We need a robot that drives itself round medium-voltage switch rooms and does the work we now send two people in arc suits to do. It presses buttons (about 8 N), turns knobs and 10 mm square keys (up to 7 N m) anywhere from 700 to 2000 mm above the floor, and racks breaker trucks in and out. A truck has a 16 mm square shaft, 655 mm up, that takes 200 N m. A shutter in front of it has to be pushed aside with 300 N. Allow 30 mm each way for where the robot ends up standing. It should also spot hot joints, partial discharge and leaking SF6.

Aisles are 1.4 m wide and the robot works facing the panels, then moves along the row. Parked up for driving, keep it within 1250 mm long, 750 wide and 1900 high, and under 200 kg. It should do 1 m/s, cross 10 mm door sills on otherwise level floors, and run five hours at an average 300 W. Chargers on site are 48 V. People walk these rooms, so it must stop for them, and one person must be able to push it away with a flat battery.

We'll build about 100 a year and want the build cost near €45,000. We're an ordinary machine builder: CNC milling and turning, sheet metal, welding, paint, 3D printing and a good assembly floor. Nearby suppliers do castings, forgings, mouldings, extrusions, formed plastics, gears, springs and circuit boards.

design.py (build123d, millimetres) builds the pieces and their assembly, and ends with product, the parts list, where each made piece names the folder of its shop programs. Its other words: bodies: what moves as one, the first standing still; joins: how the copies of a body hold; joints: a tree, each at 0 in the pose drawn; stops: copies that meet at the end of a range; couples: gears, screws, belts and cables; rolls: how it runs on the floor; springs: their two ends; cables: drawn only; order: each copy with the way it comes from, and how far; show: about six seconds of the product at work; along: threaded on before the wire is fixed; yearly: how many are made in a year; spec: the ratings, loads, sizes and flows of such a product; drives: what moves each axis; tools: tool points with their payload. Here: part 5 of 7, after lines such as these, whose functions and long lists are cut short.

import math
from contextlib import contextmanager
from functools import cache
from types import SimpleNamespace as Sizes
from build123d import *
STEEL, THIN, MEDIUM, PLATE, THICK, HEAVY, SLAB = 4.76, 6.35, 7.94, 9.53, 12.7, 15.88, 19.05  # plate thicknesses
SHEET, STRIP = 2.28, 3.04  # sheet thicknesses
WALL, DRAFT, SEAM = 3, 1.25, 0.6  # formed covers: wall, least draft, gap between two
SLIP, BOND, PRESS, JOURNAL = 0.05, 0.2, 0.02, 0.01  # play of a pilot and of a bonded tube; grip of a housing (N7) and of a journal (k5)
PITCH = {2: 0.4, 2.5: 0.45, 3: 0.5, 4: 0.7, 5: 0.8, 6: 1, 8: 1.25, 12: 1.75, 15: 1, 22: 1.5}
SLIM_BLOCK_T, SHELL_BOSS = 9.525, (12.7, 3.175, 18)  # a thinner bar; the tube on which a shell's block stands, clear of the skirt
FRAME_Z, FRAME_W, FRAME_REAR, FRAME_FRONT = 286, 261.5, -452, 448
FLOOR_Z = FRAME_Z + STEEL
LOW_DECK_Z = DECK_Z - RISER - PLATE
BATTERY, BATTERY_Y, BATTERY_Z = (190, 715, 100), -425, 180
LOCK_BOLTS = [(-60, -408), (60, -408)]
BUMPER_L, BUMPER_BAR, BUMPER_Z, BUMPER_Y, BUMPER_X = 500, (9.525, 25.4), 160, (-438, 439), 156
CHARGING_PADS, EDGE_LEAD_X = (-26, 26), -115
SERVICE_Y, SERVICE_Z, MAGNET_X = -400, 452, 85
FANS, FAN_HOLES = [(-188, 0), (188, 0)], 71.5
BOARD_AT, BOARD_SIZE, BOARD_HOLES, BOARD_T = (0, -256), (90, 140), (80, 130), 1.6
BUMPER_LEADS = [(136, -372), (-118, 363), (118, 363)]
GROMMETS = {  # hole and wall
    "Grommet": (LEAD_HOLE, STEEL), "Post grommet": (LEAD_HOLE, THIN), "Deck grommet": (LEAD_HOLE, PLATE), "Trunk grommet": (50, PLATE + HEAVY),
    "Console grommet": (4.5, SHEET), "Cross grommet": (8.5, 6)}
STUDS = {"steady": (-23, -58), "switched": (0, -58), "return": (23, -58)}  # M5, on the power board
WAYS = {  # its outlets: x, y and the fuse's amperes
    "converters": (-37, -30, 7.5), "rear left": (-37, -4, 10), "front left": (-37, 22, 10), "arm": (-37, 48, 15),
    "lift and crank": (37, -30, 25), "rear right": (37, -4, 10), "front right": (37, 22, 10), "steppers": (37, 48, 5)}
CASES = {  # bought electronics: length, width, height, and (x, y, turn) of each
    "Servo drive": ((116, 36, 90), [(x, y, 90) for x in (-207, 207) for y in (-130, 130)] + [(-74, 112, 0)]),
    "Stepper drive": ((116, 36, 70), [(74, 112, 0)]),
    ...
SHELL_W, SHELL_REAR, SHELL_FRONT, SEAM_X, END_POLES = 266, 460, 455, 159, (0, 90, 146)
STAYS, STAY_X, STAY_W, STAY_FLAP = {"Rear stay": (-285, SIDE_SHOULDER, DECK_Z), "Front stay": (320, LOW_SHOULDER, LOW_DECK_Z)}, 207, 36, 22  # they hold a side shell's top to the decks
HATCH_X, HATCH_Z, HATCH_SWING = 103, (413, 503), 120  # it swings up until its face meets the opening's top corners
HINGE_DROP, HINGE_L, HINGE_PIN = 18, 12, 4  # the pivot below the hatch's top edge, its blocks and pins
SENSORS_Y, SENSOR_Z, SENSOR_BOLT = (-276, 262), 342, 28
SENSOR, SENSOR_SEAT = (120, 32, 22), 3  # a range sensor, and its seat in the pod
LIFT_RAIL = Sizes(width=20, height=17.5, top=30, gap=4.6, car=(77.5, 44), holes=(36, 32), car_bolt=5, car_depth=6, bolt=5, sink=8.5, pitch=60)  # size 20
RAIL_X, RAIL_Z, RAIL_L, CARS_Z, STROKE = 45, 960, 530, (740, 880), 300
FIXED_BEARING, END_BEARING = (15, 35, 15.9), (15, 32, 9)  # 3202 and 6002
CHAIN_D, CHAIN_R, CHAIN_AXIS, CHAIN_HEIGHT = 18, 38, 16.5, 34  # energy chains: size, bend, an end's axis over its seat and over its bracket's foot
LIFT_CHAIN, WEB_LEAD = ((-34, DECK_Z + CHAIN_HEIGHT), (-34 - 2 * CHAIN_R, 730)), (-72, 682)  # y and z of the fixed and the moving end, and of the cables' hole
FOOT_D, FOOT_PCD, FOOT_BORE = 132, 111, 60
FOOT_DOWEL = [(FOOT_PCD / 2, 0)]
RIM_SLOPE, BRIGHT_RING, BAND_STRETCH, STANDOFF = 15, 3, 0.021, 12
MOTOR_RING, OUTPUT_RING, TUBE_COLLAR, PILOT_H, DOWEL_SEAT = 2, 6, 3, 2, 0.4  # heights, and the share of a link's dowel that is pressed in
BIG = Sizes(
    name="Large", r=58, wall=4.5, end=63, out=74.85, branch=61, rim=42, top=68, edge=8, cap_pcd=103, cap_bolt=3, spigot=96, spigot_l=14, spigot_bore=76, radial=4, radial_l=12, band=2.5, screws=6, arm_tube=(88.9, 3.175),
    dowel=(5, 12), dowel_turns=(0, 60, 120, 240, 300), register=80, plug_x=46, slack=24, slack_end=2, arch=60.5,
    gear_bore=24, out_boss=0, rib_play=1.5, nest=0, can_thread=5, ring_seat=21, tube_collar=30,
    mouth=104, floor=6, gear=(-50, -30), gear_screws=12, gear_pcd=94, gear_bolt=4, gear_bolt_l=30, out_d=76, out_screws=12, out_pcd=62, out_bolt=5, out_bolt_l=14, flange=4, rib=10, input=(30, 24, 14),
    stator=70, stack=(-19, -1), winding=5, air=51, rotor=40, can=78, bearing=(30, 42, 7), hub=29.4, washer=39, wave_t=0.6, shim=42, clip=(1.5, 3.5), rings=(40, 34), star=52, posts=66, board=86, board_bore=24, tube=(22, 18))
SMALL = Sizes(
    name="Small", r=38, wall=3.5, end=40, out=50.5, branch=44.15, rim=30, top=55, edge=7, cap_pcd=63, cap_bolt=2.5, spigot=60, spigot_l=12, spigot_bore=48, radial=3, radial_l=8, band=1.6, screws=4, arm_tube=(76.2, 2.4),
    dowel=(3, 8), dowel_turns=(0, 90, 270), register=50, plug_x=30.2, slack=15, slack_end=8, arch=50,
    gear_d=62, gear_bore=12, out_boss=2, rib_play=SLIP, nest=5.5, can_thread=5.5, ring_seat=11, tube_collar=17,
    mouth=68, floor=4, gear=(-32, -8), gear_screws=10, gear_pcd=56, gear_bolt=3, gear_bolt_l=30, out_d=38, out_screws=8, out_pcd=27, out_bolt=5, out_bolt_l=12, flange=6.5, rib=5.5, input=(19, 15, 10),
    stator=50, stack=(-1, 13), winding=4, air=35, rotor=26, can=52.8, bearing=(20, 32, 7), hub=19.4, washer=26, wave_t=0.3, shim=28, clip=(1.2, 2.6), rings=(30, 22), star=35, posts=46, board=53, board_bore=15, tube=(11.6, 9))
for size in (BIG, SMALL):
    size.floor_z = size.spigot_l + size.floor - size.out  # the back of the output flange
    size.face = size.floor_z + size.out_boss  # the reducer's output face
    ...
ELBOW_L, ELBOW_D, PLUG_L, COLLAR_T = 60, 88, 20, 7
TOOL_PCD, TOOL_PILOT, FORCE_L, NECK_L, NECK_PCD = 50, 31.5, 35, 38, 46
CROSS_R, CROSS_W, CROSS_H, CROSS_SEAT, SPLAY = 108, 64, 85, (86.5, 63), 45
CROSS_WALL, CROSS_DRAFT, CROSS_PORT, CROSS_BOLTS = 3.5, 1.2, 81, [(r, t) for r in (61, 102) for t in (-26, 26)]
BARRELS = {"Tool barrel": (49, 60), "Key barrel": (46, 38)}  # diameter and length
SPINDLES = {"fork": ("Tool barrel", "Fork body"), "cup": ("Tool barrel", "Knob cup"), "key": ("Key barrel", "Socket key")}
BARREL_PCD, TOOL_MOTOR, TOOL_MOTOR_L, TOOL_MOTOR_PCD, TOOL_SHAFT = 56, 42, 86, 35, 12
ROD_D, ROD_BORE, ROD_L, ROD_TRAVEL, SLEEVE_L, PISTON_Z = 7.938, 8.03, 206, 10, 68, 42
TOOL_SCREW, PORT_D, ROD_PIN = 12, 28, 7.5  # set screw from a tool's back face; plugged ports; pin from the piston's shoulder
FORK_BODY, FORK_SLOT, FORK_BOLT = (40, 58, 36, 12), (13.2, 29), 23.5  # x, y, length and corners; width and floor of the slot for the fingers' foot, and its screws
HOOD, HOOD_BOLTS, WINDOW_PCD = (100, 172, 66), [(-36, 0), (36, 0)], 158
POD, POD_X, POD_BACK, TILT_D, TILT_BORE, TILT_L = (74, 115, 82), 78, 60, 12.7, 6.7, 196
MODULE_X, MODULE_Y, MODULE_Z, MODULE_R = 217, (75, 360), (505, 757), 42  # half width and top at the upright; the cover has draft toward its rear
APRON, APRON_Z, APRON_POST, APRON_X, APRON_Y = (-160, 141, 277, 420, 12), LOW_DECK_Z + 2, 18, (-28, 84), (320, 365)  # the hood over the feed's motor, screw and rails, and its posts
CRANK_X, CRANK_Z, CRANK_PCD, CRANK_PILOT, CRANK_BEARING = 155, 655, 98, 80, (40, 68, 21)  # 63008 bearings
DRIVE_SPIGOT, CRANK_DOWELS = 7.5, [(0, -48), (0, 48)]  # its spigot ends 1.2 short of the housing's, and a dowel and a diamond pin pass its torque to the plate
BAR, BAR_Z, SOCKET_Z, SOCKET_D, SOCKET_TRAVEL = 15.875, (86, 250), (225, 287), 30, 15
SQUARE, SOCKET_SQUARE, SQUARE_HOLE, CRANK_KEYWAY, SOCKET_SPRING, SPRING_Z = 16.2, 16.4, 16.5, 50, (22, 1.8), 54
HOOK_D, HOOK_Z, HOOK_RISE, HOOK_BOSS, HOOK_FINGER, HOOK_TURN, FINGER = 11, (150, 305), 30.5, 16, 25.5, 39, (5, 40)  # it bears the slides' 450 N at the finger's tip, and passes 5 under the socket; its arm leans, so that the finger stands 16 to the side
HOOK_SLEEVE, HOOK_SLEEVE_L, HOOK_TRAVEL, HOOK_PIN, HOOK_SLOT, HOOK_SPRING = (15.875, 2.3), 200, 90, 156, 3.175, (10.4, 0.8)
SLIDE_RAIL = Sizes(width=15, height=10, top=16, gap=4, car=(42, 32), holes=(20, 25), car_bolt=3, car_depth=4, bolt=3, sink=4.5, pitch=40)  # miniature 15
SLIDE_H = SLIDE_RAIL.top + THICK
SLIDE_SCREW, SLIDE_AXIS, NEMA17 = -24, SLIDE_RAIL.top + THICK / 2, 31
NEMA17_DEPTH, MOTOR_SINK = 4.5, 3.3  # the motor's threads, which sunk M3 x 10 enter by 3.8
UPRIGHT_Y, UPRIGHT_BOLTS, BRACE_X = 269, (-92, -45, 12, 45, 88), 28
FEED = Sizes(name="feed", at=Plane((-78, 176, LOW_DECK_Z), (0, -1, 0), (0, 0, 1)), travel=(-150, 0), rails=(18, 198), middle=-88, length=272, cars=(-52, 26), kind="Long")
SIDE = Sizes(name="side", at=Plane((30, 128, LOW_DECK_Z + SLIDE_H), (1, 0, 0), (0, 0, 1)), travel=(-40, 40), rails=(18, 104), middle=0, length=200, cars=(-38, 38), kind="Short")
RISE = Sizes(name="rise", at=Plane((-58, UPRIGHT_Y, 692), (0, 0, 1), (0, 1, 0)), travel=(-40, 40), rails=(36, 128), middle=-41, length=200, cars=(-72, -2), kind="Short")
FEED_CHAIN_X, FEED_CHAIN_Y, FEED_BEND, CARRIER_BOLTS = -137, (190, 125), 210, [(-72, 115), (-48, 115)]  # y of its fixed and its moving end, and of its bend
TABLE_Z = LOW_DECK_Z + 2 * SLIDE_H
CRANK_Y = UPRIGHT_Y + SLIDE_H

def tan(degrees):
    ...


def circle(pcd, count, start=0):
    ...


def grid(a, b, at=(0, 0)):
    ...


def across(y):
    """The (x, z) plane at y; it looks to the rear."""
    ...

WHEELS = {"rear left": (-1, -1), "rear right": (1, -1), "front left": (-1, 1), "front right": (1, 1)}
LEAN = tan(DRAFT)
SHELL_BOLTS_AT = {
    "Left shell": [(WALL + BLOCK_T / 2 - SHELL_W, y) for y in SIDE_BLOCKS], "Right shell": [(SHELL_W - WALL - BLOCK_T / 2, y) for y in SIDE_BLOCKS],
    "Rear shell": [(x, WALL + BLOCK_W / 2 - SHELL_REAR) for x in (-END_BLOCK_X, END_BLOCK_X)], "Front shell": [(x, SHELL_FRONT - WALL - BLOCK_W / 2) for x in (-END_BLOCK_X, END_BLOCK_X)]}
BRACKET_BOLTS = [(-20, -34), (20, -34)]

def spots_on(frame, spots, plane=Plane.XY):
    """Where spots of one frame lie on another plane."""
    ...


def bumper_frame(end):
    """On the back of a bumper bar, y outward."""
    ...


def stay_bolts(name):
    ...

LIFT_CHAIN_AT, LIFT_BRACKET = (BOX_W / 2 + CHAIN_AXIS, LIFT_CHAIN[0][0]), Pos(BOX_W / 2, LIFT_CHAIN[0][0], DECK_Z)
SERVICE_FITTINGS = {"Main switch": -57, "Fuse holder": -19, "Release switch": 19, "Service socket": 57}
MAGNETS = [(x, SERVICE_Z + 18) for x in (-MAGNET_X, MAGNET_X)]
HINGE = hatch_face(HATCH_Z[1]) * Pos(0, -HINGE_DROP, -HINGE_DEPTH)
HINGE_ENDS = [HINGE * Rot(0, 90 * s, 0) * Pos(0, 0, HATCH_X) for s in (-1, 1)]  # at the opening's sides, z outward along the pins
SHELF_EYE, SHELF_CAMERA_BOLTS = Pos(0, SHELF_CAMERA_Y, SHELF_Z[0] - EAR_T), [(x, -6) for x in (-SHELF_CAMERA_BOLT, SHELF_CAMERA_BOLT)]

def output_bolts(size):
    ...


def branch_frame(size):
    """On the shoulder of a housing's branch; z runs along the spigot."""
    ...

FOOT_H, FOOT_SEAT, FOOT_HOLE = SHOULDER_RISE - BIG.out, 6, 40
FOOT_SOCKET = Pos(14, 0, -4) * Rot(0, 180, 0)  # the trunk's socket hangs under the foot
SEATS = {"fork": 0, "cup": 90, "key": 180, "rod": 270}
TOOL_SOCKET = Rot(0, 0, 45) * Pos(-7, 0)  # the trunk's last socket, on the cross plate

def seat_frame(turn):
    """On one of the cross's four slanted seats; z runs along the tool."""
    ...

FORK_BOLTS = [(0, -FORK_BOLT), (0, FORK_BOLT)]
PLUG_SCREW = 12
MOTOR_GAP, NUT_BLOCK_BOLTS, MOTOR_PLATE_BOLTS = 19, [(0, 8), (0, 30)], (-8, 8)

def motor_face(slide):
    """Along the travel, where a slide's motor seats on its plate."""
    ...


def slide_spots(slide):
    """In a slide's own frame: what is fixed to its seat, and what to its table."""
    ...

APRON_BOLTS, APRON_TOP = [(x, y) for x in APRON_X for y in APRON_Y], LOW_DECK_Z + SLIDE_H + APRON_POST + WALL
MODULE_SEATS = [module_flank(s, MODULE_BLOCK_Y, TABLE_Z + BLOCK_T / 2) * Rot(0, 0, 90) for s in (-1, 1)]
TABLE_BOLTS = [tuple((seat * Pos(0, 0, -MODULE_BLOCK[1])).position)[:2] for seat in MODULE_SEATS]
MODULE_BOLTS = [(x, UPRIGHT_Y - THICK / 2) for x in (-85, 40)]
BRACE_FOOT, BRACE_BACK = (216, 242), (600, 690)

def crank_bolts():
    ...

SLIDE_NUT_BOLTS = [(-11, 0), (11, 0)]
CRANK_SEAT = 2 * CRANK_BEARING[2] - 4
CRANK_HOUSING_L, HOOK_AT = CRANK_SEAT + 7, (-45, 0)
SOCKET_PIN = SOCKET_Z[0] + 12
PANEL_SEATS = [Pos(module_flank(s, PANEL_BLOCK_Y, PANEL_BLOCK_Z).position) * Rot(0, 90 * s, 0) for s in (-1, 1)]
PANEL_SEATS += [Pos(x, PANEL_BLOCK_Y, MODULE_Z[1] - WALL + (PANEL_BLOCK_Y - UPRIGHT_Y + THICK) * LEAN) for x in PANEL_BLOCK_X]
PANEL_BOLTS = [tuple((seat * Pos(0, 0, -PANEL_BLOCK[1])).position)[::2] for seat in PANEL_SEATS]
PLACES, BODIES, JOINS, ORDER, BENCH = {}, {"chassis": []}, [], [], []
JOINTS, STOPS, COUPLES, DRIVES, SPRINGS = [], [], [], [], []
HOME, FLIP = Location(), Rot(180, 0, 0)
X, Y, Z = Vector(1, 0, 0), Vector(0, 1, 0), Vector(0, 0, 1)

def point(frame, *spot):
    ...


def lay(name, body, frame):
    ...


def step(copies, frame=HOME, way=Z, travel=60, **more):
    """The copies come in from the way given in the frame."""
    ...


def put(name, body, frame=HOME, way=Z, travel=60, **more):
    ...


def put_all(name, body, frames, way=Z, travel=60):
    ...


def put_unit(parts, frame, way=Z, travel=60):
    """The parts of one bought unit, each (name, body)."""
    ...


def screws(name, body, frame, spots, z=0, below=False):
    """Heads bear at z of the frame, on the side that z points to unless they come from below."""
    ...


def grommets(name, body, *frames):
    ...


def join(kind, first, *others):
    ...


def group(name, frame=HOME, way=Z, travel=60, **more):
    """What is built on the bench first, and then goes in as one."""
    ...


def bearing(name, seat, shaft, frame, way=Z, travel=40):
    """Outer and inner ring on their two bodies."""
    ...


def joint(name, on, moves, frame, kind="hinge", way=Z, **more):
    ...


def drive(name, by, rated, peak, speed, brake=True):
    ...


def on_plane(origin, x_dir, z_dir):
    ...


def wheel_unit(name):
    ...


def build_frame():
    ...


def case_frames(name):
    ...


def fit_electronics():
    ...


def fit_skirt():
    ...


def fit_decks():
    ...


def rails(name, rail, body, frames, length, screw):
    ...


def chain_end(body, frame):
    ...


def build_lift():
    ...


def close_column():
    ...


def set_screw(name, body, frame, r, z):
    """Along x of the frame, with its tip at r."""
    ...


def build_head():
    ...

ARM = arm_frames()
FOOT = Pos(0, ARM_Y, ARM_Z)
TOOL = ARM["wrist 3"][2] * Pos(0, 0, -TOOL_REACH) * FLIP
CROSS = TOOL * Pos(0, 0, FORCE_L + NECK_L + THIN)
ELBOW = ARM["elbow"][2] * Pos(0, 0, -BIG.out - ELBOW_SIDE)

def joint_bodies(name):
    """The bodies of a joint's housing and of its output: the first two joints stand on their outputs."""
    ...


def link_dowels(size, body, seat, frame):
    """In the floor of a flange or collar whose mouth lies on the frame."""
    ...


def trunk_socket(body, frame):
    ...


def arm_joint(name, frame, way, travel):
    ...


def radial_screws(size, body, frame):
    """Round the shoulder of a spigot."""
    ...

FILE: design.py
def fix_output(name):
    size, _, out = ARM[name]
    body = joint_bodies(name)[1]
    radial_screws(size, body, out * Pos(0, 0, -size.out))
    put(f"{size.name} band", body, out * Pos(0, 0, BRIGHT_RING - size.out), in_place="opened")


def spindle_frame(name):
    """On the face of a tool's motor."""
    return CROSS * seat_frame(SEATS[name]) * Pos(0, 0, BARRELS[SPINDLES[name][0]][1] - 5)


def build_tool():
    put("Force sensor", "tool", TOOL, Z, 10)
    screws("Screw M6x16", "tool", TOOL, circle(TOOL_PCD, 4, 45), 8)
    put("Tool neck", "tool", TOOL * Pos(0, 0, FORCE_L))
    back = CROSS * Pos(0, 0, -THIN)
    with group("cross plate", TOOL):
        plate = put("Cross plate", "tool", back)
        join("snap", plate, *put_all("Port plug", "tool", [back * Pos(*spot) * FLIP for spot in circle(2 * CROSS_PORT, 4)], Z, 14))
        trunk_socket("tool", CROSS * TOOL_SOCKET)
    screws("Screw M5x55", "tool", CROSS, circle(NECK_PCD, 4))
    with group("tool cross", TOOL, Z, 20):
        put("Tool cross", "tool", CROSS)
        grommets("Cross grommet", "tool", CROSS * Pos(0, 0, CROSS_H - 6))
        for name, (barrel, tool) in SPINDLES.items():
            seat, face = CROSS * seat_frame(SEATS[name]), spindle_frame(name)
            end = face * Pos(0, 0, 6)
            with group(f"{name} spindle", seat, Z, 60):
                put(barrel, "tool", seat)
                motor = put_unit([("Tool motor", "tool"), ("Tool motor shaft", name)], face, -Z, 90)
                screws("Sunk screw M3x10", "tool", face, circle(TOOL_MOTOR_PCD, 4), 5)
            screws("Screw M3x10", "tool", seat, circle(BARREL_PCD, 4, 45), 4)
            put(tool, name, end, Z, 25)
            set_screw("Set screw M5x12", name, end, 0, TOOL_SCREW)
            if name == "fork":
                put("Fork fingers", name, end * Plane.YZ.offset(-THICK / 2).location * Pos(0, FORK_SLOT[1]), Y, 20)
                screws("Sunk screw M4x16", name, end, FORK_BOLTS, FORK_BODY[2])
            joint(name, "tool", name, face)
            drive(name, motor, 8, 20, 180, False)
        seat = CROSS * seat_frame(SEATS["rod"])
        with group("push rod", seat, Z, 20):
            sleeve = put("Rod sleeve", "tool", seat)
            with group("rod", seat, -Z, 220):
                piston = put("Rod piston", "rod", seat * Pos(0, 0, PISTON_Z))
                join("press", piston, put("Button rod", "rod", seat * Pos(0, 0, PISTON_Z + 3), Z, 15))
                join("press", piston, put("Dowel 2x10", "rod", seat * Plane.YZ.offset(-5).location * Pos(0, PISTON_Z + ROD_PIN), Z, 14))
            spring = put("Rod spring", "tool", seat * Pos(0, 0, PLUG_SCREW), -Z, 50)
            plug = put("Set screw M12x12", "tool", seat * FLIP, Z, 15)
        screws("Screw M3x10", "tool", seat, circle(BARREL_PCD, 4, 45), 4)
        hood_at = CROSS * Pos(0, 0, CROSS_H)
        with group("camera hood", hood_at, Z, 100):
            put("Camera hood", "tool", hood_at)
            put("Stereo camera", "tool", hood_at * Pos(0, 0, HOOD[2] - 32) * Rot(0, 0, 90))
            screws("Screw M3x8", "tool", hood_at, [(0, -22), (0, 22)], HOOD[2] - 36, below=True)
        screws("Screw M4x8", "tool", hood_at, HOOD_BOLTS, 3)
        put("Hood window", "tool", hood_at * Pos(0, 0, HOOD[2] - WALL), Z, 10)
        screws("Tapping screw 2.9x9.5", "tool", hood_at, circle(WINDOW_PCD, 4), HOOD[2])
    for turn in SEATS.values():
        screws("Sunk screw M3x12", "tool", back * Rot(0, 0, turn), CROSS_BOLTS, below=True)
    joint("rod", "tool", "rod", seat, "slide", range=[-ROD_TRAVEL, 0])
    STOPS.extend({"joint": "rod", "at": at, "between": [piston, other]} for at, other in ((0, sleeve), (-ROD_TRAVEL, plug)))
    SPRINGS.append({"copy": spring, "from": ["tool", point(seat, 0, 0, PLUG_SCREW)], "to": ["rod", point(seat, 0, 0, PISTON_Z)]})


def build_arm():
    join("press", "Pedestal-1", put("Dowel 6x20", "lift", FOOT * Pos(*FOOT_DOWEL[0], -11.5), Z, 15))
    with group("foot", FOOT, Z, 25):
        put("Arm foot", "lift", FOOT)
        trunk_socket("lift", FOOT * FOOT_SOCKET)
    screws("Screw M8x16", "lift", FOOT, circle(FOOT_PCD, 4, 45), FOOT_SEAT)
    for name in ("base", "shoulder"):
        arm_joint(name, ARM[name][2], Z, 20)
        fix_output(name)
    collars = [ARM[name][1] * branch_frame(BIG) for name in ("shoulder", "elbow")]
    with group("upper arm tube", collars[0], Z, 20):  # both tubes are bonded in a jig that holds their ends by the dowels, so that the axes are parallel
        tube = put("Upper tube", "upper arm", collars[0] * Pos(0, 0, BIG.spigot_l + COLLAR_T))
        for frame in collars:
            end = put("Large tube collar", "upper arm", frame, -Z, 30)
            join("glue", tube, end)
            link_dowels(BIG, "upper arm", end, frame)
    radial_screws(BIG, "upper arm", collars[0])
    arm_joint("elbow", collars[1], -Z, 20)
    radial_screws(BIG, "upper arm", collars[1])
    collar = ARM["wrist 1"][1] * branch_frame(SMALL)
    with group("forearm", ELBOW, -Z, 20):
        tube = put("Forearm tube", "forearm", collar * Pos(0, 0, SMALL.spigot_l + COLLAR_T))
        end = put("Small tube collar", "forearm", collar, -Z, 30)
        join("glue", tube, end, put("Elbow", "forearm", ELBOW, -X, 30))
        link_dowels(SMALL, "forearm", end, collar)
        arm_joint("wrist 1", collar, -Z, 20)
        radial_screws(SMALL, "forearm", collar)
        for name, before in (("wrist 2", "wrist 1"), ("wrist 3", "wrist 2")):
            arm_joint(name, ARM[before][2], -Z, 20)
            fix_output(before)
        put("Tool flange", "tool", ARM["wrist 3"][2] * Pos(0, 0, -SMALL.out), -Z, 20)
        fix_output("wrist 3")
        build_tool()
    fix_output("elbow")


def slide_motor_frame(slide):
    return slide.at.location * on_plane((motor_face(slide), SLIDE_SCREW, 0), Y, X)


@contextmanager
def slide_stage(slide, seat, seat_body, t, table, table_at):
    """Rails go on the seat; the table, with its blocks, its drive and all that it carries, slides on from their end."""
    frame, body, rotor, spots = slide.at.location, slide.name, f"{slide.name} screw", slide_spots(slide)
    rails(f"{slide.kind} slide rail", SLIDE_RAIL, seat_body, [frame * Pos(slide.middle, v) for v in slide.rails], slide.length, "Screw M3x12")
    with group(f"{slide.name} stage", frame, -X, max(slide.cars) - slide.middle + slide.length / 2 + 30):
        plate = put(table, body, table_at)
        put_all("Slide rail block", body, [frame * Pos(u, v) for u in slide.cars for v in slide.rails], -Z, 20)
        screws("Sunk screw M3x16", body, frame, spots.cars, SLIDE_H)
        motor_at, block_at = slide_motor_frame(slide) * Pos(0, SLIDE_AXIS), frame * on_plane((-SLAB / 2, 0, 0), Y, X)
        with group(f"{slide.name} drive", frame, -Y, 30):
            put("Slide motor plate", seat_body, slide_motor_frame(slide))
            motor = put_unit([("Slide motor", seat_body), (f"{slide.kind} slide screw", rotor)], motor_at, -Z, 230)
            screws("Screw M3x10", seat_body, motor_at, grid(NEMA17, NEMA17), PLATE - MOTOR_SINK)
            block = put("Nut block", body, block_at, Z, 80)
            nut = put("Slide nut", body, block_at * Pos(SLIDE_SCREW, SLIDE_AXIS, SLAB), Z, 80)
            screws("Screw M3x10", body, block_at * Pos(SLIDE_SCREW, SLIDE_AXIS, SLAB), SLIDE_NUT_BOLTS, 4)
        screws("Screw M5x16", body, frame, NUT_BLOCK_BOLTS, SLIDE_H + 7)
        yield plate
    screws("Screw M4x16" if t < THICK else "Screw M4x20", seat_body, frame, spots.motor, -t, below=True)
    dowels = put_all("Dowel 6x20" if t < THICK else "Dowel 6x24", seat_body, [frame * Pos(*spot, -t) for spot in spots.stops], -Z, 30)
    join("press", seat, *dowels)
    joint(slide.name, seat_body, body, frame, "slide", X, range=list(slide.travel))
    joint(rotor, seat_body, rotor, motor_at)
    COUPLES.append({"follows": rotor, "drive": slide.name, "ratio": -360 / 2, "between": [motor[1], nut], "unit": True})
    STOPS.extend({"joint": slide.name, "at": at, "between": [block, dowel]} for at, dowel in zip(slide.travel, dowels))
    drive(slide.name, motor, 300, 450, 20, False)  # the screw locks itself


CRANK = on_plane((CRANK_X, CRANK_Y, CRANK_Z), Z, Y)


def build_crank(plate):
    join("press", plate, *(put(name, "rise", CRANK * Pos(*spot, -THICK - 12), Z, 30) for name, spot in zip(("Dowel 6x24", "Diamond pin"), CRANK_DOWELS)))
    with group("crank spindle", CRANK, Z, 30):
        housing = put("Crank housing", "rise", CRANK)
        rings = [bearing("Crank bearing", "rise", "crank", CRANK * Pos(0, 0, CRANK_SEAT - k * CRANK_BEARING[2]), -Z, 50) for k in (1, 2)]
        spindle = put("Crank spindle", "crank", CRANK)
        join("press", housing, *(outer for outer, _ in rings))
        join("press", spindle, *(inner for _, inner in rings))
        put("Circlip 40", "crank", CRANK * Pos(0, 0, -5.75), -Z, 10)
        bar = put("Crank bar", "socket", CRANK, Z, 50)
        cap = put("Bar cap", "socket", CRANK * Pos(0, 0, BAR_Z[0]), -Z, 90)
        screws("Screw M6x20", "socket", CRANK, [(0, 0)], BAR_Z[0] - 9, below=True)
        put("Crank socket", "socket", CRANK, Z, 30)
        join("press", bar, put("Spring pin", "socket", CRANK * Plane.YZ.location * Pos(0, SOCKET_PIN), Z, 32))
        spring = put("Socket spring", "crank", CRANK * Pos(0, 0, SPRING_Z), -Z, 80)
        hook_at = CRANK * Pos(*HOOK_AT)
        with group("hook", CRANK, Z, 50):
            sleeve = put("Hook sleeve", "rise", hook_at)
            hook = put("Shutter hook", "hook", hook_at, Z, 50)
            pin = put("Dowel 3x12", "hook", hook_at * Plane.YZ.offset(-HOOK_SLEEVE[0] / 2).location * Pos(0, HOOK_PIN), -Z, 16)
            arm_at = hook_at * Pos(0, 0, HOOK_Z[1] - MEDIUM) * Rot(0, 0, HOOK_TURN)
            arm = put("Hook arm", "hook", arm_at, Z, 12)
            join("press", hook, pin, arm, put("Dowel 3x16", "hook", arm_at * across(HOOK_BOSS / 2).location * Pos(0, MEDIUM / 2), Z, 20))
            join("press", arm, put("Hook finger", "hook", arm_at * Pos(HOOK_FINGER, 0), Z, 12))
            hook_spring = put("Hook spring", "rise", hook_at, -Z, 155)
        join("glue", housing, sleeve)
    motor = put_unit([("Crank drive", "rise"), ("Crank drive shaft", "crank")], CRANK * Pos(0, 0, -THICK), -Z, 55)
    screws("Screw M6x70", "rise", CRANK, crank_bolts(), CRANK_HOUSING_L)
    joint("crank", "rise", "crank", CRANK)
    joint("socket", "crank", "socket", CRANK, "slide", range=[-SOCKET_TRAVEL, 0])
    STOPS.extend({"joint": "socket", "at": at, "between": [cap, other]} for at, other in ((0, spindle), (-SOCKET_TRAVEL, motor[1])))
    SPRINGS.append({"copy": spring, "from": ["crank", point(CRANK, 0, 0, SPRING_Z)], "to": ["socket", point(CRANK, 0, 0, BAR_Z[0] - 3)]})
    joint("hook", "rise", "hook", hook_at, "slide", range=[-HOOK_TRAVEL, 0])
    STOPS.extend({"joint": "hook", "at": at, "between": [pin, sleeve]} for at in (0, -HOOK_TRAVEL))
    SPRINGS.append({"copy": hook_spring, "from": ["rise", point(hook_at)], "to": ["hook", point(hook_at, 0, 0, HOOK_Z[0])]})
    drive("crank", motor, 200, 300, 120)


def build_module(deck):
    with slide_stage(FEED, deck, "chassis", PLATE, "Feed table", Pos(0, 0, LOW_DECK_Z + SLIDE_RAIL.top)) as feed_table:
        with slide_stage(SIDE, feed_table, "feed", THICK, "Side table", Pos(0, 0, TABLE_Z - THICK)):
            back = on_plane((0, UPRIGHT_Y - THICK, 0), Z, Y)
            with group("upright", HOME, Y, 200):
                upright = put("Upright", "side", back)
                put("Brace", "side", Plane.YZ.offset(BRACE_X - PLATE / 2).location, -X, 20)
                screws("Screw M5x20", "side", back, [(z, BRACE_X) for z in BRACE_BACK], THICK)
                with slide_stage(RISE, upright, "side", THICK, "Crank plate", on_plane((0, CRANK_Y - THICK, 0), Z, Y)) as crank_plate:
                    pass
                build_crank(crank_plate)
            screws("Screw M6x25", "side", back, [(TABLE_Z - THICK / 2, x) for x in UPRIGHT_BOLTS], THICK)
            screws("Screw M5x20", "side", HOME, [(BRACE_X, y) for y in BRACE_FOOT], TABLE_Z - THICK, below=True)
        carrier_at = Pos(0, 0, LOW_DECK_Z + SLIDE_RAIL.top)
        with group("chain carrier", HOME, -Z, 40):
            put("Chain carrier", "feed", carrier_at * Pos(0, 0, -STRIP))
            chain_end("feed", carrier_at * Pos(FEED_CHAIN_X, FEED_CHAIN_Y[1]))
        screws("Button screw M4x10", "feed", carrier_at, CARRIER_BOLTS, -STRIP, below=True)
        put_all("Apron post", "feed", [Pos(*spot, LOW_DECK_Z + SLIDE_H) for spot in APRON_BOLTS], Z, 12)
    put("Feed apron", "feed", HOME, Y, 160)
    screws("Button screw M4x10", "feed", HOME, APRON_BOLTS, APRON_TOP + 2 * SLIP)
    with group("module cover", path=[[0, 0, 36], [0, -300, 0]]):
        cover = put("Module cover", "side")
        for name, seats in (("Module block", MODULE_SEATS), ("Panel block", PANEL_SEATS)):
            join("glue", cover, *(put(name, "side", seat, -Z, 20) for seat in seats))
    screws("Button screw M4x10", "side", HOME, MODULE_BOLTS, MODULE_Z[1] + (THICK / 2 + 3.8) * LEAN)
    screws("Sunk screw M5x20", "side", HOME, TABLE_BOLTS, TABLE_Z - THICK, below=True)
    put("Chin panel", "side", HOME, Y, 360)
    screws("Button screw M5x10", "side", across(MODULE_Y[1]).location, PANEL_BOLTS, below=True)


def sensor_frame(s, y):
    return on_plane((s * SHELL_W, y, SENSOR_Z), Y * s, X * s)


def fit_sensor(frame):
    put("Sensor pod", "chassis", frame, Z, 20)
    put("Range sensor", "chassis", frame, Z, 20)
    screws("Screw M4x12", "chassis", frame, [(-SENSOR_BOLT, 0), (SENSOR_BOLT, 0)], -WALL, below=True)


def fit_side(shell, s):
    for name, (y, _, deck) in STAYS.items():
        frame = Pos(0, y) * Rot(0, 0, 90 - 90 * s)
        with group(f"{'right' if s > 0 else 'left'} {name.lower()}", frame, -X, 30):
            stay = put(name, "chassis", frame)
            join("press", stay, put("Clinch nut", "chassis", frame * Pos(STAY_X, 0, deck - PLATE - SHEET) * FLIP, Z, 8))
        join("glue", shell, stay)
    for y in SENSORS_Y:
        fit_sensor(sensor_frame(s, y))


def fit_hatch(shell):
    blocks = step([lay("Hinge block", "chassis", end) for end in HINGE_ENDS], HINGE, -Z, 15)
    join("glue", shell, *blocks)
    with group("hatch", HOME, -Y, 70):
        hatch = put("Hatch", "hatch")
        join("glue", hatch, *put_all("Magnet", "hatch", [across(SERVICE_Y).location * Pos(*spot) for spot in MAGNETS], -Z, 10))
    for block, end in zip(blocks, HINGE_ENDS):
        join("press", block, put("Dowel 4x20", "chassis", end * Pos(0, 0, HINGE_L - 20), Z, 21))
    joint("hatch", "chassis", "hatch", HINGE, way=-X, range=[0, HATCH_SWING], holds_by="hand")
    STOPS.append({"joint": "hatch", "at": HATCH_SWING, "between": [hatch, shell]})


def fit_shell(name, way):
    with group(name.lower(), HOME, way, 130):
        shell = put(name, "chassis")
        for spot in SHELL_BOLTS_AT[name]:
            join("glue", shell, *step([lay("Cover block", "chassis", Pos(*spot, FLOOR_Z + SHELL_BOSS[2]) * Rot(0, 0, 90))], HOME, -way, 20))
        if way.X:
            fit_side(shell, way.X)
        elif way.Y < 0:
            fit_sensor(across(-SHELL_REAR).location * Pos(0, SENSOR_Z))
            fit_hatch(shell)
    screws("Screw M5x30", "chassis", HOME, SHELL_BOLTS_AT[name], FRAME_Z, below=True)


def close_base():
    for name, way in (("Left shell", -X), ("Right shell", X), ("Front shell", Y), ("Rear shell", -Y)):
        fit_shell(name, way)
    for name, (*_, deck) in STAYS.items():
        screws("Sunk screw M5x16", "chassis", HOME, stay_bolts(name), deck)
    put("Battery", "chassis", Pos(0, 0, BATTERY_Z), -Y, 780)
    put("Battery door", "chassis", HOME, -Y, 80)
    screws("Screw M5x12", "chassis", HOME, LOCK_BOLTS, BATTERY_Z - SHEET - 3.5, below=True)
    for end in (0, 1):
        frame = bumper_frame(end)
        brackets = [frame * Pos(x, 0) for x in (-BUMPER_X, BUMPER_X)]
        put_all("Bumper bracket", "chassis", brackets, -Z, 140)
        screws("Screw M5x12", "chassis", HOME, [spot for at in brackets for spot in spots_on(at, BRACKET_BOLTS)], FRAME_Z - MEDIUM, below=True)
        with group(f"{'front' if end else 'rear'} bumper", frame, -Z, 40):
            join("glue", put("Bumper bar", "chassis", frame), put("Safety edge", "chassis", frame * Pos(0, BUMPER_BAR[0]), Y, 20))
            if end:
                step([lay("Charging block", "chassis", frame), *(lay("Charging pad", "chassis", frame * Pos(x, 0)) for x in CHARGING_PADS)], frame, -Y, 30)
                screws("Screw M5x20", "chassis", frame * across(-12).location, [(-30, 0), (30, 0)])
        screws("Screw M6x16", "chassis", frame * across(-MEDIUM).location, [(x + u, 0) for x in (-BUMPER_X, BUMPER_X) for u, _ in BRACKET_BOLTS])


def build_robot():
    build_frame()
    for name in WHEELS:
        wheel_unit(name)
    fit_electronics()
    fit_skirt()
    deck = fit_decks()
    build_module(deck)
    build_lift()
    close_column()
    build_head()
    build_arm()
    close_base()


build_robot()


# ---------------------------------------------------------------- what is made, and what is bought
ALU, SHEET_ALU, CAST_ALU, MILD, C45, ALLOY = "aluminium 6061-T6", "aluminium 5052-H32", "aluminium A356", "mild steel S235", "steel C45", "alloy steel 42CrMo4"
WHITE, PALE, CHARCOAL, SLATE, ARM_GREY, BLUE, BLACK = "#e9e9ec", "#c4c4c8", "#2c2c2e", "#727275", "#6a6a6c", "#9fd0ea", "#161617"
MADE = [  # material, finish, pieces
    (MILD, f"{CHARCOAL} paint", "Base plate, Rear post, Front post, Frame rail, Rear beam, Front beam, Outrigger, Shell boss"),
    (MILD, "zinc steel", "Service panel, Console, Bumper bracket, Bearing cap, Chain bracket, Chain carrier"),
    (SHEET_ALU, "aluminium", "Battery tray, Lidar bracket, Rear stay, Front stay"),
    (SHEET_ALU, f"{PALE} paint", "Lift web, Lift cap, Lift floor, Chin panel"),
    (ALU, f"{SLATE} paint", "Rear deck, Front deck, Deck riser, Rim"),
    (ALU, f"{BLACK} paint", "Bumper bar, Pod bezel, Fork body"),
    (ALU, f"{PALE} paint", "Lift post, Pedestal, Lift flange, Cross plate, Tool barrel, Key barrel, Rod sleeve, Tool neck"),
    (ALU, "aluminium", "Knob cup, Wheel leg, Steering arm, Steering housing, Cover block, Skirt block, Module block, Panel block, Hinge block, Spine foot, Spine top, Gusset, Lift motor plate, Fixed block, End block, Nut bracket, Lift carriage, "
                       "Pan post, Head base, Head cheek, Feed table, Side table, Upright, Brace, Crank plate, Slide motor plate, Nut block, Crank housing, Arm foot, Tool flange, Upper tube, Forearm tube, "
                       "Large tube collar, Small tube collar, Large output flange, Small output flange, Large motor can, Small motor can, Large cable tube, Small cable tube"),
    ("aluminium 6063-T6", "aluminium", "Spine"),
    (CAST_ALU, f"{ARM_GREY} paint", "Large joint housing, Small joint housing, Elbow"),
    (CAST_ALU, f"{PALE} paint", "Tool cross"),
    (C45, "blackened steel", "Hub, Kingpin, Large rotor shaft, Small rotor shaft, Large brake collar, Small brake collar, Bar cap, Rod piston"),
    (ALLOY, "blackened steel", "Crank spindle, Crank bar, Socket key, Fork fingers"),
    (ALLOY, "nickel", "Crank socket, Shutter hook, Hook arm, Hook sleeve"),
    ("stainless steel 304", "stainless steel", "Tilt shaft"),
    ("spring steel", "steel", "Rod spring, Socket spring, Hook spring, Large star wheel, Small star wheel"),
    ("acetal (POM)", "white plastic", "Button rod"),
    ("acrylic", "clear", "Hood window"),
    ("ABS", f"{WHITE} paint", "Left shell, Right shell, Rear shell, Front shell, Hatch, Sensor pod"),
    ("ABS", f"{CHARCOAL} paint", "Left skirt, Right skirt, Skirt strap, Battery door"),
    ("ABS", f"{PALE} paint", "Left column, Right column, Cradle, Mast, Head rear, Head front, Pod, Camera hood, Module cover"),
    ("ABS", f"{SLATE} paint", "Feed apron, Shelf mount"),
    ("ABS", f"{BLUE} plastic", "Large joint cap, Small joint cap"),
    ("FR4", "green plastic", "Power board, Large drive board, Small drive board"),
]


def taps(d, spots, z0, z1, male=False):
    return [{"male": male, "d": d, "pitch": PITCH[d], "from": [*spot, z0], "to": [*spot, z1]} for spot in spots]


def unit(name, finish, **parts):
    """The parts of one bought unit: grams, or (grams, more)."""
    entries = {}
    for part, data in parts.items():
        grams, more = data if isinstance(data, tuple) else (data, {})
        entries[part.replace("_", " ")] = {"bought": name, "finish": finish, "grams": grams, **more}
    return entries


def ball_bearing(part, name, grams):
    return {f"{part} {ring} ring": {"bought": name, "finish": "steel", "grams": round(grams * share)} for ring, share in (("outer", 0.6), ("inner", 0.4))}


def tapped(*threads):
    return {"threads": [thread for some in threads for thread in some]}


def cross_thread(d, outside, inside, z):
    return {"threads": [{"male": False, "d": d, "pitch": PITCH[d], "from": [outside, 0, z], "to": [inside, 0, z]}]}


AXIS = [(0, 0)]
RUBBER, SPRINGY, STEELY = {"material": "rubber"}, {"material": "spring steel", "flexible": True}, {"finish": "steel"}
HEAD_THREAD, BLOCK_THREAD = tapped(taps(22, AXIS, 0, -12, True)), tapped(taps(22, AXIS, 0, -11))
DARK, CASE = f"{BLACK} plastic", "aluminium"
BOUGHT = {
    **unit("solid rubber tyre 200 x 64 for a 150 rim, block tread", "#1d1d1e rubber", Tyre=(930, RUBBER)),
    **unit("brushless gear motor 48 V 150 W, 60 mm flange, 30:1, with safe encoder and 24 V 7 W spring brake", CASE, Wheel_motor=1500, Wheel_motor_shaft=(130, STEELY)),
    **unit("servo gear motor 48 V 100 W, 60 mm flange, 50:1, with safe absolute encoder", CASE, Steering_motor=1400, Steering_motor_shaft=(130, STEELY)),
    **ball_bearing("Wheel bearing", "BEARING 6005", 80), **ball_bearing("Steering bearing", "double row angular contact ball bearing 3205-2RS, 25 x 52 x 20.6", 180),

    **unit("shaft circlip DIN 471 25 x 1.2", "blackened steel", Circlip_25=(2, SPRINGY)), **unit("shaft circlip DIN 471 40 x 1.75", "blackened steel", Circlip_40=(6, SPRINGY)),
    **unit("bore circlip DIN 472 52 x 2", "blackened steel", Bore_circlip_52=(8, SPRINGY)), **unit("shaft seal 35 x 52 x 7, NBR", "black rubber", Steering_seal=(14, RUBBER)),
    **unit("lithium iron phosphate battery 48 V 40 Ah with protection board, thermistor and plug", DARK, Battery=(17000, tapped(taps(5, LOCK_BOLTS, 0, 10)))),
    **unit("arm controller 48 V 15 A with safety inputs and CAN master", CASE, Arm_controller=2000), **unit("fanless computer 24 V 60 W with vision processor, inertial unit and five fused sensor ports", CASE, Computer=1500),
    **unit("two-axis servo drive 48 V 20 A, peak 40 A, with brake outputs, safe torque off, encoder outputs and CAN", DARK, Servo_drive=400), **unit("five-axis closed-loop stepper drive 48 V 2 A with CAN, and safe torque off for three axes", DARK, Stepper_drive=300),
    **unit("DC converter 48 V to 24 V 8 A", CASE, Converter_24_V=450), **unit("DC converter 48 V to 12 V 8 A", CASE, Converter_12_V=300),
    **unit("DC contactor 48 V 100 A, coil 24 V, with precharge and mirror contact", DARK, Contactor=220),
    **unit("configurable safety relay 24 V 8 W with twelve two-channel inputs, twelve safe outputs, and speed and direction monitors for eight axes", "yellow plastic", Safety_relay=450),
    **unit("brake release unit 24 V 2 A with its own 0.8 Ah NiMH pack, charger, fuse and four diode outputs", DARK, Brake_release=420),
    **unit("selector switch 24 V 3 A, 22 mm, rotary", "yellow plastic", Release_switch=(25, HEAD_THREAD), Release_switch_block=(35, {"finish": DARK, **BLOCK_THREAD})),
    **unit("four-channel electronic circuit breaker 10 to 30 V, set from 1 to 4 A", DARK, Breaker=110), **unit("nylon P-clip for a 6 cable and an M5 screw", DARK, Cable_clip=(1, {"material": "PA6"})),
    **unit("Ethernet switch with radio, 12 V 8 W, eight ports, two of them powered", CASE, Radio_switch=200), **unit("SF6 and ozone sensor 12 V 3 W with pump and nozzle", CASE, Gas_sensor=220),
    **{name: {"bought": f"rubber grommet for a {hole} hole in a {t:.3g} wall", "finish": "black rubber", "grams": round(hole**2 * (t + 4) / 2200, 1), **RUBBER} for name, (hole, t) in GROMMETS.items()},
    **unit("aluminium round spacer M4 x 5, plain, outside 8", CASE, Spacer=0.5), "Clinch nut": {"bought": "CLINCH M5"},
    **unit("fan 80 x 25, 24 V 2 W", DARK, Fan=85), **unit("3D lidar 12 V 8 W, Ethernet, with four protective fields, two-channel inputs that select them, and two safe outputs", DARK, Lidar=(420, tapped(taps(4, [(0, -22), (0, 22)], 0, 8)))),
    **unit("male-female hexagon standoff M3 x 12 + 4, brass", "brass", Standoff=(2, tapped(taps(3, AXIS, 0, -4, True), taps(3, AXIS, STANDOFF, STANDOFF - 7)))),
    **unit("male-female hexagon standoff M4 x 18 + 8, brass", "brass", Apron_post=(6, tapped(taps(4, AXIS, 0, -8, True), taps(4, AXIS, APRON_POST, APRON_POST - 10)))),
    **unit("main switch 48 V 32 A, 22 mm, rotary", DARK, Main_switch=(30, HEAD_THREAD), Main_switch_block=(70, BLOCK_THREAD)),
    **unit("panel fuse holder 22 mm with fuse 60 V 30 A", DARK, Fuse_holder=(25, HEAD_THREAD), Fuse_holder_block=(40, BLOCK_THREAD)),
    **unit("panel socket 22 mm, Ethernet", DARK, Service_socket=(20, HEAD_THREAD), Service_socket_block=(25, BLOCK_THREAD)),
    **unit("emergency stop button 22 mm, mushroom 40, two NC contacts and one NO", "#d8152b plastic", Stop_button=(35, HEAD_THREAD), Stop_button_block=(45, {"finish": DARK, **BLOCK_THREAD})),
    **unit("lit push button 22 mm, head 53, green LED 24 V, two NO contacts", "chrome", Start_button=(45, HEAD_THREAD), Start_button_lens=(12, {"finish": "#12e04a plastic"}), Start_button_block=(45, {"finish": DARK, **BLOCK_THREAD})),
    **unit("aerial 2.4 and 5 GHz with knuckle and M8 stud", f"{WHITE} plastic", Aerial=(30, tapped(taps(8, AXIS, 0, -9, True)))),
    **unit("tablet computer 10.2 inch with its own cell and radio", "white plastic", Tablet=420, Tablet_glass=(60, {"finish": "#303032 plastic"}), Tablet_key=(0.1, {"finish": DARK})),
    **unit("safety range sensor 24 V 2 W with dark window, 150 degree fan, two protective fields, a two-channel input that selects them, two safe outputs and CAN", DARK, Range_sensor=(110, tapped(taps(4, [(-SENSOR_BOLT, 0), (SENSOR_BOLT, 0)], SENSOR_SEAT, SENSOR_SEAT + 7)))),
    **unit("safety edge 26 x 40, 500 long, two channels, switches within 4, overtravel 22", "black rubber", Safety_edge=(250, RUBBER)),
    **unit("charging contact block 48 V 20 A with two sprung pads and a blocking diode", DARK, Charging_block=120, Charging_pad=(18, {"finish": "brass"})),
    **unit("profile rail size 20, 530 long", "steel", Lift_rail=1170), **unit("guide block size 20, narrow", "steel", Lift_rail_block=(300, tapped(taps(5, grid(*LIFT_RAIL.holes), LIFT_RAIL.top, LIFT_RAIL.top - LIFT_RAIL.car_depth)))),
    **unit("ball screw 20 x 5 with machined ends and flange nut", "steel", Lift_screw=(990, tapped(taps(15, AXIS, -40, -FIXED_BEARING[2], True))), Lift_nut=370),
    **ball_bearing("Fixed bearing", "double row angular contact ball bearing 3202-2RS, 15 x 35 x 15.9", 66), **ball_bearing("End bearing", "BEARING 6002", 30),
    **unit("self-locking bearing nut KM2, M15 x 1", "steel", Lock_nut=(10, tapped(taps(15, AXIS, 0, 5)))), **unit("ground spacer ring 15 x 20 x 5", "steel", Nut_spacer=5),
    **unit("end bracket with cable clamp, for an energy chain 18 x 18, R38", DARK, Chain_end=(12, {"material": "PA6"})), **unit("disc coupling 14 to 12 with clamp hubs", CASE, Coupling=60),
    **unit("servo motor 48 V 400 W 1.27 N m, 60 mm flange, with brake and multi-turn encoder", DARK, Lift_motor=1600, Lift_motor_shaft=(130, STEELY)),
    **unit("polyurethane rubber buffer 15 x 20 with M4 stud, 95 Shore A", "black rubber", Buffer=(7, {**RUBBER, **tapped(taps(4, AXIS, 0, -10, True))})),
    **unit("rubber buffer 15 x 10 with M4 stud", "black rubber", Cover_buffer=(5, {**RUBBER, **tapped(taps(4, AXIS, 0, -10, True))})),
    **unit("inductive proximity sensor M8, 24 V, 3 mm on all metals", "steel", Limit_switch=(12, tapped(taps(8, AXIS, 0, -28, True)))),
    **unit("stereo camera 90 wide, 12 to 57 V 3 W, Ethernet", CASE, Stereo_camera=(80, tapped(taps(3, [(-22, 0), (22, 0)], 0, 6)))),
    **unit("wide-angle stereo camera 90 x 25 x 25, 12 to 57 V 3 W, Ethernet", CASE, Shelf_camera=(75, tapped(taps(3, SHELF_CAMERA_BOLTS, 0, -6)))),
    **unit("capsule slip ring 25 x 40, 16 rings 2 A and two 100 Mbit Ethernet channels", DARK, Slip_ring=40), **ball_bearing("Pan bearing", "BEARING 6805", 22), **ball_bearing("Tilt bearing", "ball bearing R8-2RS, 12.7 x 28.575 x 7.94", 20),
    **unit("hollow shaft worm gear stepper 48 V 1 A, 50:1, 3 N m, with home sensor", DARK, Worm_drive=280, Worm_output=(40, {**STEELY, **cross_thread(4, 11, TILT_D / 2, 34.5)})),
    **unit("zoom camera block 12 V 4 W, Ethernet, with sensor input", DARK, Zoom_camera=(260, tapped(taps(3, [(-17, -21), (17, 21)], 0, -6)))), **unit("thermal camera 12 V 2 W, Ethernet, with sensor input", DARK, Thermal_camera=(200, tapped(taps(3, [(-17, -21), (17, 21)], 0, -6)))),
    **unit("strain wave reducer size 25, 100:1, hollow, with crossed roller bearing", "steel", Large_reducer=580, Large_wave_generator=130,
           Large_reducer_output=(480, tapped(taps(BIG.out_bolt, output_bolts(BIG), BIG.face, BIG.face + BIG.out_thread)))),
    **unit("strain wave reducer size 17, 100:1, short cup type, 62 x 26.5, hollow, with crossed roller bearing", "steel", Small_reducer=270, Small_wave_generator=50,
           Small_reducer_output=(140, tapped(taps(SMALL.out_bolt, output_bolts(SMALL), SMALL.face, SMALL.face + SMALL.out_thread)))),
    **unit("frameless torque motor 70 x 18, 48 V, 1.25 N m, peak 3.5 N m", "copper", Large_stator=280, Large_rotor=(90, STEELY)),
    **unit("frameless torque motor 50 x 14, 48 V, 0.42 N m, peak 1.2 N m", "copper", Small_stator=110, Small_rotor=(35, STEELY)),
    **ball_bearing("Large rotor bearing", "ball bearing 6806-2RS C3, 30 x 42 x 7", 26), **ball_bearing("Small rotor bearing", "ball bearing 6804-2RS C3, 20 x 32 x 7", 18),
    **unit("wave washer 30.3 x 39 x 0.6, four waves, 2 high, 400 N at 1.2", "steel", Large_wave_washer=(2, SPRINGY)), **unit("wave washer 20.3 x 26 x 0.3, four waves, 2 high, 100 N at 1.2", "steel", Small_wave_washer=(0.5, SPRINGY)),
    **unit("shim ring DIN 988 30 x 42 x 1", "steel", Large_shim_ring=5), **unit("shim ring DIN 988 20 x 28 x 1", "steel", Small_shim_ring=2),
    **unit("shaft circlip DIN 471 30 x 1.5", "blackened steel", Circlip_30=(3, SPRINGY)), **unit("shaft circlip DIN 471 20 x 1.2", "blackened steel", Circlip_20=(1, SPRINGY)),
    **unit("magnetic encoder ring 29.4 H7 x 40 x 2 on a steel hub", DARK, Large_motor_encoder_ring=8), **unit("magnetic encoder ring 19.4 H7 x 30 x 2 on a steel hub", DARK, Small_motor_encoder_ring=5),
    **unit("magnetic encoder ring 21 x 34 x 6 on a hub for a set screw", DARK, Large_output_encoder_ring=(12, cross_thread(2.5, BIG.rings[1] / 2, BIG.ring_seat / 2, OUTPUT_RING / 2))),
    **unit("magnetic encoder ring 11 x 22 x 6 on a hub for a set screw", DARK, Small_output_encoder_ring=(6, cross_thread(2.5, SMALL.rings[1] / 2, SMALL.ring_seat / 2, OUTPUT_RING / 2))),
    **unit("brake solenoid 48 V 2 W, stroke 3.8, with a hardened pin that its spring pushes out", "steel", Brake_solenoid=11, Brake_pin=1.5),
    **unit("flat sealing ring 108.7 x 8.3 x 2.5, NBR", "black rubber", Large_band=(4, RUBBER)), **unit("flat sealing ring 71.3 x 7 x 1.6, NBR", "black rubber", Small_band=(2, RUBBER)),
    **unit("keyed, latching plug and socket, two contacts 60 V 15 A and six signal contacts, crimped", DARK, Trunk_socket=2, Trunk_plug=2),
    **unit("push-in nylon cable bush for an 18 hole", DARK, Large_tube_bush=(0.3, {"material": "PA6"})), **unit("push-in nylon cable bush for a 9 hole", DARK, Small_tube_bush=(0.2, {"material": "PA6"})),
    "Large seal": {"bought": "ORING 101.5x1.5"}, "Small seal": {"bought": "ORING 65.5x1.5"},
    **unit("six-axis force sensor 72 x 35, 12 to 60 V, CAN, for ISO 9409-1-50-4-M6", CASE, Force_sensor=(300, tapped(taps(5, circle(NECK_PCD, 4), FORCE_L, FORCE_L - 12)))),
    **unit("snap-in hole plug 28, head 31, for 6.35 plate", DARK, Port_plug=(2, {"material": "PA6"})), **unit("ribbed push-in nylon cable bush for a 5.5 hole", DARK, Cable_bush=(0.1, {"material": "PA6"})),
    **unit("planetary gear motor 42 mm with flat brushless motor, 48 V 60 W, 8 N m, peak 20 N m, with cross-drilled shaft, encoder, CAN driver and 3 A fuse", "steel", Tool_motor=(480, tapped(taps(3, circle(TOOL_MOTOR_PCD, 4), 0, -8))), Tool_motor_shaft=35),
    **unit("miniature profile rail size 15, 272 long", "steel", Long_slide_rail=280), **unit("miniature profile rail size 15, 200 long", "steel", Short_slide_rail=205),
    **unit("miniature guide block size 15", "steel", Slide_rail_block=(58, tapped(taps(3, grid(*SLIDE_RAIL.holes), SLIDE_RAIL.top, SLIDE_RAIL.top - SLIDE_RAIL.car_depth)))),
    **unit("closed-loop stepper NEMA 17, 48 V 2 A, 0.4 N m, with self-locking lead screw Tr8 x 2 and bronze flange nut", "steel", Slide_motor=(380, {"finish": DARK, **tapped(taps(3, grid(NEMA17, NEMA17), 0, -NEMA17_DEPTH))}), Long_slide_screw=95, Short_slide_screw=68, Slide_nut=(28, {"finish": "brass"})),
    **ball_bearing("Crank bearing", "ball bearing 63008-2RS, 40 x 68 x 21", 260),
    **unit("servo motor 48 V 750 W with brake, encoder, torque sensor and right-angle gearbox 120:1, 200 N m, two dowel holes in its flange", DARK, Crank_drive=(8200, tapped(taps(6, crank_bolts(), 0, -14))), Crank_drive_shaft=(680, STEELY)),
    **unit("slotted spring pin ISO 8752 5 x 28, heavy duty", "steel", Spring_pin=(2.6, {"material": "spring steel"})), **unit("hardened dowel pin ISO 8734 5 x 40", "steel", Hook_finger=(6, {"material": "bearing steel 100Cr6"})),
    **unit("hardened diamond locating pin, shank 6 m6, head 5.95, 24 long", "steel", Diamond_pin=(4.7, {"material": "bearing steel 100Cr6"})),
    **unit("hardened stepped locating pin, shank 5 m6, head 4.95, 12 long", "steel", Large_link_pin=(1.8, {"material": "bearing steel 100Cr6"})),
    **unit("hardened stepped locating pin, shank 3 m6, head 2.95, 8 long", "steel", Small_link_pin=(0.43, {"material": "bearing steel 100Cr6"})),
    **unit("ultrasonic partial discharge sensor 40 kHz, M12, 12 V 0.2 W, with nut", "steel", Discharge_sensor=(14, tapped(taps(12, AXIS, 0, -24, True))), Discharge_sensor_nut=(4, tapped(taps(12, AXIS, 0, -4)))),
    "Magnet": {"bought": "MAGNET 10x3"},
}
STANDARDS = {"Screw": "ISO4762", "Button screw": "ISO7380", "Sunk screw": "ISO10642", "Set screw": "ISO4026", "Tapping screw": "TAPPING", "Dowel": "ISO2338"}
PIECES = {name: {"folder": name.lower().replace(" ", "_"), "material": material, "finish": finish} for material, finish, names in MADE for name in names.split(", ")} | BOUGHT
for name in PLACES.keys() - PIECES.keys():
    kind, size = name.rsplit(" ", 1)
    PIECES[name] = {"bought": f"{STANDARDS[kind]} {size}"}

# Supply rails. Every cable carries both leads, but for the 10 mm2 single cores between battery, fuse, switch, contactors and the power board's studs, and the arm's trunk.
#   48 V steady, 30 A fuse: battery, fuse holder, main switch, the board's steady stud; from there 7.5 A to both converters. The charging block feeds the battery through the fuse.
#   48 V switched: from the steady stud through both contactors in series to the switched stud. The board's fuses: 15 A to the arm controller (2.5 mm2),
#     10 A to each corner's servo drive (1.5 mm2), 25 A to the fifth (4 mm2; lift and crank never work together, and take 28 A for seconds), 5 A to the stepper drive.
#   24 V, 8 A, through the left breaker: computer with the range sensors 4 A; safety relay, contactor coils and the five servo drives' logic 2 A; fans 1 A; the brake release's charger 1 A.
#   12 V, 8 A, through the right breaker: radio switch with lidar and shelf camera 2 A; the head's cameras, through the slip ring, 1 A; gas sensor 1 A; tablet 2 A.
# Drives and inputs
#   Wheel and steering motor of each corner, with their encoders and the wheel's brake: that corner's servo drive, one hybrid cable each.
#   Lift motor and crank drive, with brakes, encoders and limit switches: the fifth servo drive, whose torque the safety relay frees in work mode only.
#   Feed, side and rise motors with their encoders, and pan and tilt through the slip ring: the stepper drive, whose torque for the three slides the relay frees in work mode only. One CAN line joins computer and drives.
#   Arm: a trunk of two 1.5 mm2 cores (20 A), a CAN pair and an Ethernet quad runs from the arm controller to the tool head in eight lengths, with a keyed plug at the foot, in each joint's branch
#     and behind the force sensor. In the arm they are loose, fine-stranded PTFE leads. Each joint's length starts in its own socket, runs through bushes in its cable tube, and lies in a turn of slack
#     beyond it, which winds up as the joint turns and lets the link be drawn off far enough to pull the plug. Its crimped contacts are threaded first, and then clicked into the plug.
#     Each board is tapped from its joint's socket, a small one through its own 3 A fuse; it drives its stator and brake solenoid and reads both encoder rings.
#     The tool motors, force sensor and tool camera are tapped from the last socket, each fused.
#   Ethernet, one port of the radio switch each: computer, lidar, service socket, shelf camera, tool camera, zoom camera and thermal camera; the last two have a channel each in the slip ring.
#     Each discharge sensor plugs into its pod's camera.
# Safety relay
#   Emergency stop, by the stop button, either safety edge or too high a speed: it drops both contactors, and with them every motor's supply; the brakes close, and worms and lead screws lock themselves.
#     The start button resets it; an edge that stays pressed then bars only the way toward it.
#   Protective stop, by the lidar or a range sensor on the leading side: the corner drives brake and lose their torque. At work, any of them stops the arm, and takes the torque from lift, crank and slides. The supply stays on, and the robot goes on 2 s after the field is clear.
#   It reads speed and steering angle from the eight wheel and steering encoders, and selects the fields by them and by the computer's request:
#     travel   ahead, steered under 10 degrees, to 1 m/s   lidar, to 550 past the hook    stops in 390
#     slow     ahead, sideways or turning, to 0.3 m/s      lidar, to 150 past the hook; range sensors, 400 from the flank    stops in 80
#     creep    backward, and the last 400 to a cabinet or the charger, to 0.05 m/s    fields muted, but for the rear range sensor's: backward it stops the robot 100 short, as its face lies only 3 inside the rear edge's nose; an edge switches in 4, and the robot stops 6 further on
#     work     standing, with the wheels braked and their torque off    lidar and all range sensors, short of the panels, to a depth still to be worked out from the stopping times; only now may lift, module and arm work, the arm within its force limit
#   Brake release: with the contactors open, its own pack lifts the four wheel brakes, so that the robot can be pushed even with a flat battery. It acts while the start button is held
#     with the stop button in, or while the release switch behind the hatch is on.
# The energy chains are drawn round, and their bends travel by half the stroke; the cable ties and, but for the trunk's, the plugs' free halves are left out, and the tablet's lead ends at its back
CABLES, RED = [], "#b02020 rubber"


def cable(d, *runs, finish="black rubber"):
    """Runs are (body, corner, corner, ...); each corner is rounded to three and a half diameters where there is room."""
    corners = [(run[0], Vector(spot)) for run in runs for spot in run[1:]]
    legs = [b - a for (_, a), (_, b) in zip(corners, corners[1:])]
    through = [(*corners[0], legs[0])]
    for k, (before, after) in enumerate(zip(legs, legs[1:]), 1):
        body, spot = corners[k]
        back = min(max(3.5 * d * tan(before.get_angle(after) / 2), d), before.length * (0.48 if k > 1 else 0.9), after.length * (0.48 if k < len(legs) - 1 else 0.9))
        through += [(body, spot - before.normalized() * back, before), (body, spot + after.normalized() * back, after)]
    through.append((*corners[-1], legs[-1]))
    CABLES.append({"d": d, "finish": finish, "through": [[body, [round(v, 1) for v in spot], [round(v, 3) for v in way.normalized()]] for body, spot, way in through]})


def socket(name, end, share=0, k=0):
    """On top of a case, at one end and a share of the way across."""
    length, width, height = CASES[name][0]
    return point(case_frames(name)[k], 0.35 * length * end, 0.25 * width * share, height + 6)


def terminal(name):
    x, y, *_ = (STUDS | WAYS)[name]
    return (BOARD_AT[0] + x, BOARD_AT[1] + y, FLOOR_Z + STANDOFF + BOARD_T)


def overhead(start, z, *spots):
    """Up from a socket to a level of the harness, and along it."""
    return ("chassis", start, *((*spot[:2], z) for spot in (start, *spots)))


def link(d, start, end, z, *via, finish="black rubber"):
    cable(d, overhead(start, z, *via, end), ("chassis", end), finish=finish)


def within(body, frame, *spots):
    return (body, *(point(frame, *spot) for spot in spots))


def chain_runs(fixed, moving, way, bend, body, shift):
    """Through an energy chain that leaves its fixed end the way given, and turns back so far along."""
    fixed, moving = Vector(fixed) + Vector(shift), Vector(moving) + Vector(shift)
    over = (moving - fixed - way * (moving - fixed).dot(way)).normalized()
    centre, flank = fixed + way * bend + over * CHAIN_R, CHAIN_R * tan(22.5)
    corners = [centre + over * u + way * v for u, v in ((-CHAIN_R, flank), (-flank, CHAIN_R), (flank, CHAIN_R), (CHAIN_R, flank))]
    return ("chassis", fixed + way * 10, *corners), (body, moving + way * 10)


def lift_chain(*shift):
    fixed, moving = ((LIFT_CHAIN_AT[0], *end) for end in LIFT_CHAIN)
    return chain_runs(fixed, moving, Z, moving[2] - fixed[2] + STROKE / 2 + 10, "lift", shift)


def feed_chain(*shift):
    top = LOW_DECK_Z + SLIDE_RAIL.top + CHAIN_AXIS
    return chain_runs((FEED_CHAIN_X, FEED_CHAIN_Y[0], top - 2 * CHAIN_R), (FEED_CHAIN_X, FEED_CHAIN_Y[1], top), Y, FEED_BEND - FEED_CHAIN_Y[0], "feed", shift)


def wire_supply():
    back, (switch, fuse, _, service) = SERVICE_Y + SHEET + 38, SERVICE_FITTINGS.values()
    plug, stud = (0, BATTERY_Y - 4, BATTERY_Z + 82), terminal("return")
    cable(7, ("chassis", plug, (*plug[:2], 345), (fuse, -378, 360), (fuse, -378, SERVICE_Z - 20)), finish=RED)
    cable(7, ("chassis", (12, *plug[1:]), (12, plug[1], 345), (*stud[:2], 345), stud))  # the battery's return
    cable(7, ("chassis", (fuse, back, SERVICE_Z), (fuse, back + 30, SERVICE_Z), (switch, back + 30, SERVICE_Z), (switch, back, SERVICE_Z)), finish=RED)
    cable(7, overhead(terminal("steady"), 375, (switch, -378)), ("chassis", (switch, -378, SERVICE_Z - 20)), finish=RED)
    link(7, terminal("steady"), socket("Contactor", -1), 392, finish=RED)
    link(7, socket("Contactor", 1), socket("Contactor", -1, k=1), 385, finish=RED)
    link(7, socket("Contactor", 1, k=1), terminal("switched"), 402, finish=RED)
    link(6, terminal("converters"), socket("Converter 24 V", -1), 412, (-122, -170), (-122, -10), finish=RED)
    link(6, socket("Converter 24 V", -1, 1), socket("Converter 12 V", 1, 1), 372, finish=RED)
    link(8, terminal("arm"), socket("Arm controller", -1, -1), 410, finish=RED)
    for k, (way, via) in enumerate((("rear left", [(-120, -225)]), ("front left", [(-130, -150), (-130, 70)]), ("rear right", [(120, -225)]), ("front right", [(130, -150), (130, 70)]))):
        link(7, terminal(way), socket("Servo drive", -1, k=k), 428, *via, finish=RED)
    link(10, terminal("lift and crank"), socket("Servo drive", -1, k=4), 432, (20, -200), (20, 60), finish=RED)
    link(5, terminal("steppers"), socket("Stepper drive", -1, -1), 408, finish=RED)
    link(5, socket("Converter 24 V", 1), socket("Breaker", 1), 404, (-24, 270), (-130, 345), (-198, 345))
    link(5, socket("Converter 12 V", -1), socket("Breaker", 1, k=1), 404, (24, 270), (130, 345), (198, 345))
    link(4, socket("Breaker", -1, -1), socket("Computer", -1, -1), 392, (-130, 330))
    link(3, socket("Breaker", -1, -0.3), socket("Safety relay", 1, 1), 422, (-120, 330), (-110, -170))
    for k, (x, y) in enumerate(FANS):
        link(3, socket("Safety relay", 1 - 2 * k, 0), socket("Contactor", 1, 1, k), 418)
        link(3, socket("Breaker", -1, 0.3), (0.8 * x, y, FLOOR_Z + 25), 382, (-135, 330), (-135, 30))
    link(3, socket("Breaker", -1, -1, 1), socket("Radio switch", 1, -1), 378, (130, 335))
    link(3, socket("Breaker", -1, -0.3, 1), socket("Gas sensor", 1, -1), 372)
    x, y = BUMPER_LEADS[2]
    cable(8, ("chassis", (0, BUMPER_Y[1] - 6, BUMPER_Z + 12), (0, BUMPER_Y[1] - 6, 205), (x, y, 235), (x, y, 446), (x, -300, 446), (fuse + 10, -378, 400), (fuse + 10, -378, SERVICE_Z - 20)), finish=RED)
    cable(4, overhead(socket("Radio switch", -1, -1), 436, (-85, 200), (-100, -180), (service, -310)), ("chassis", (service, back, SERVICE_Z - 2)))
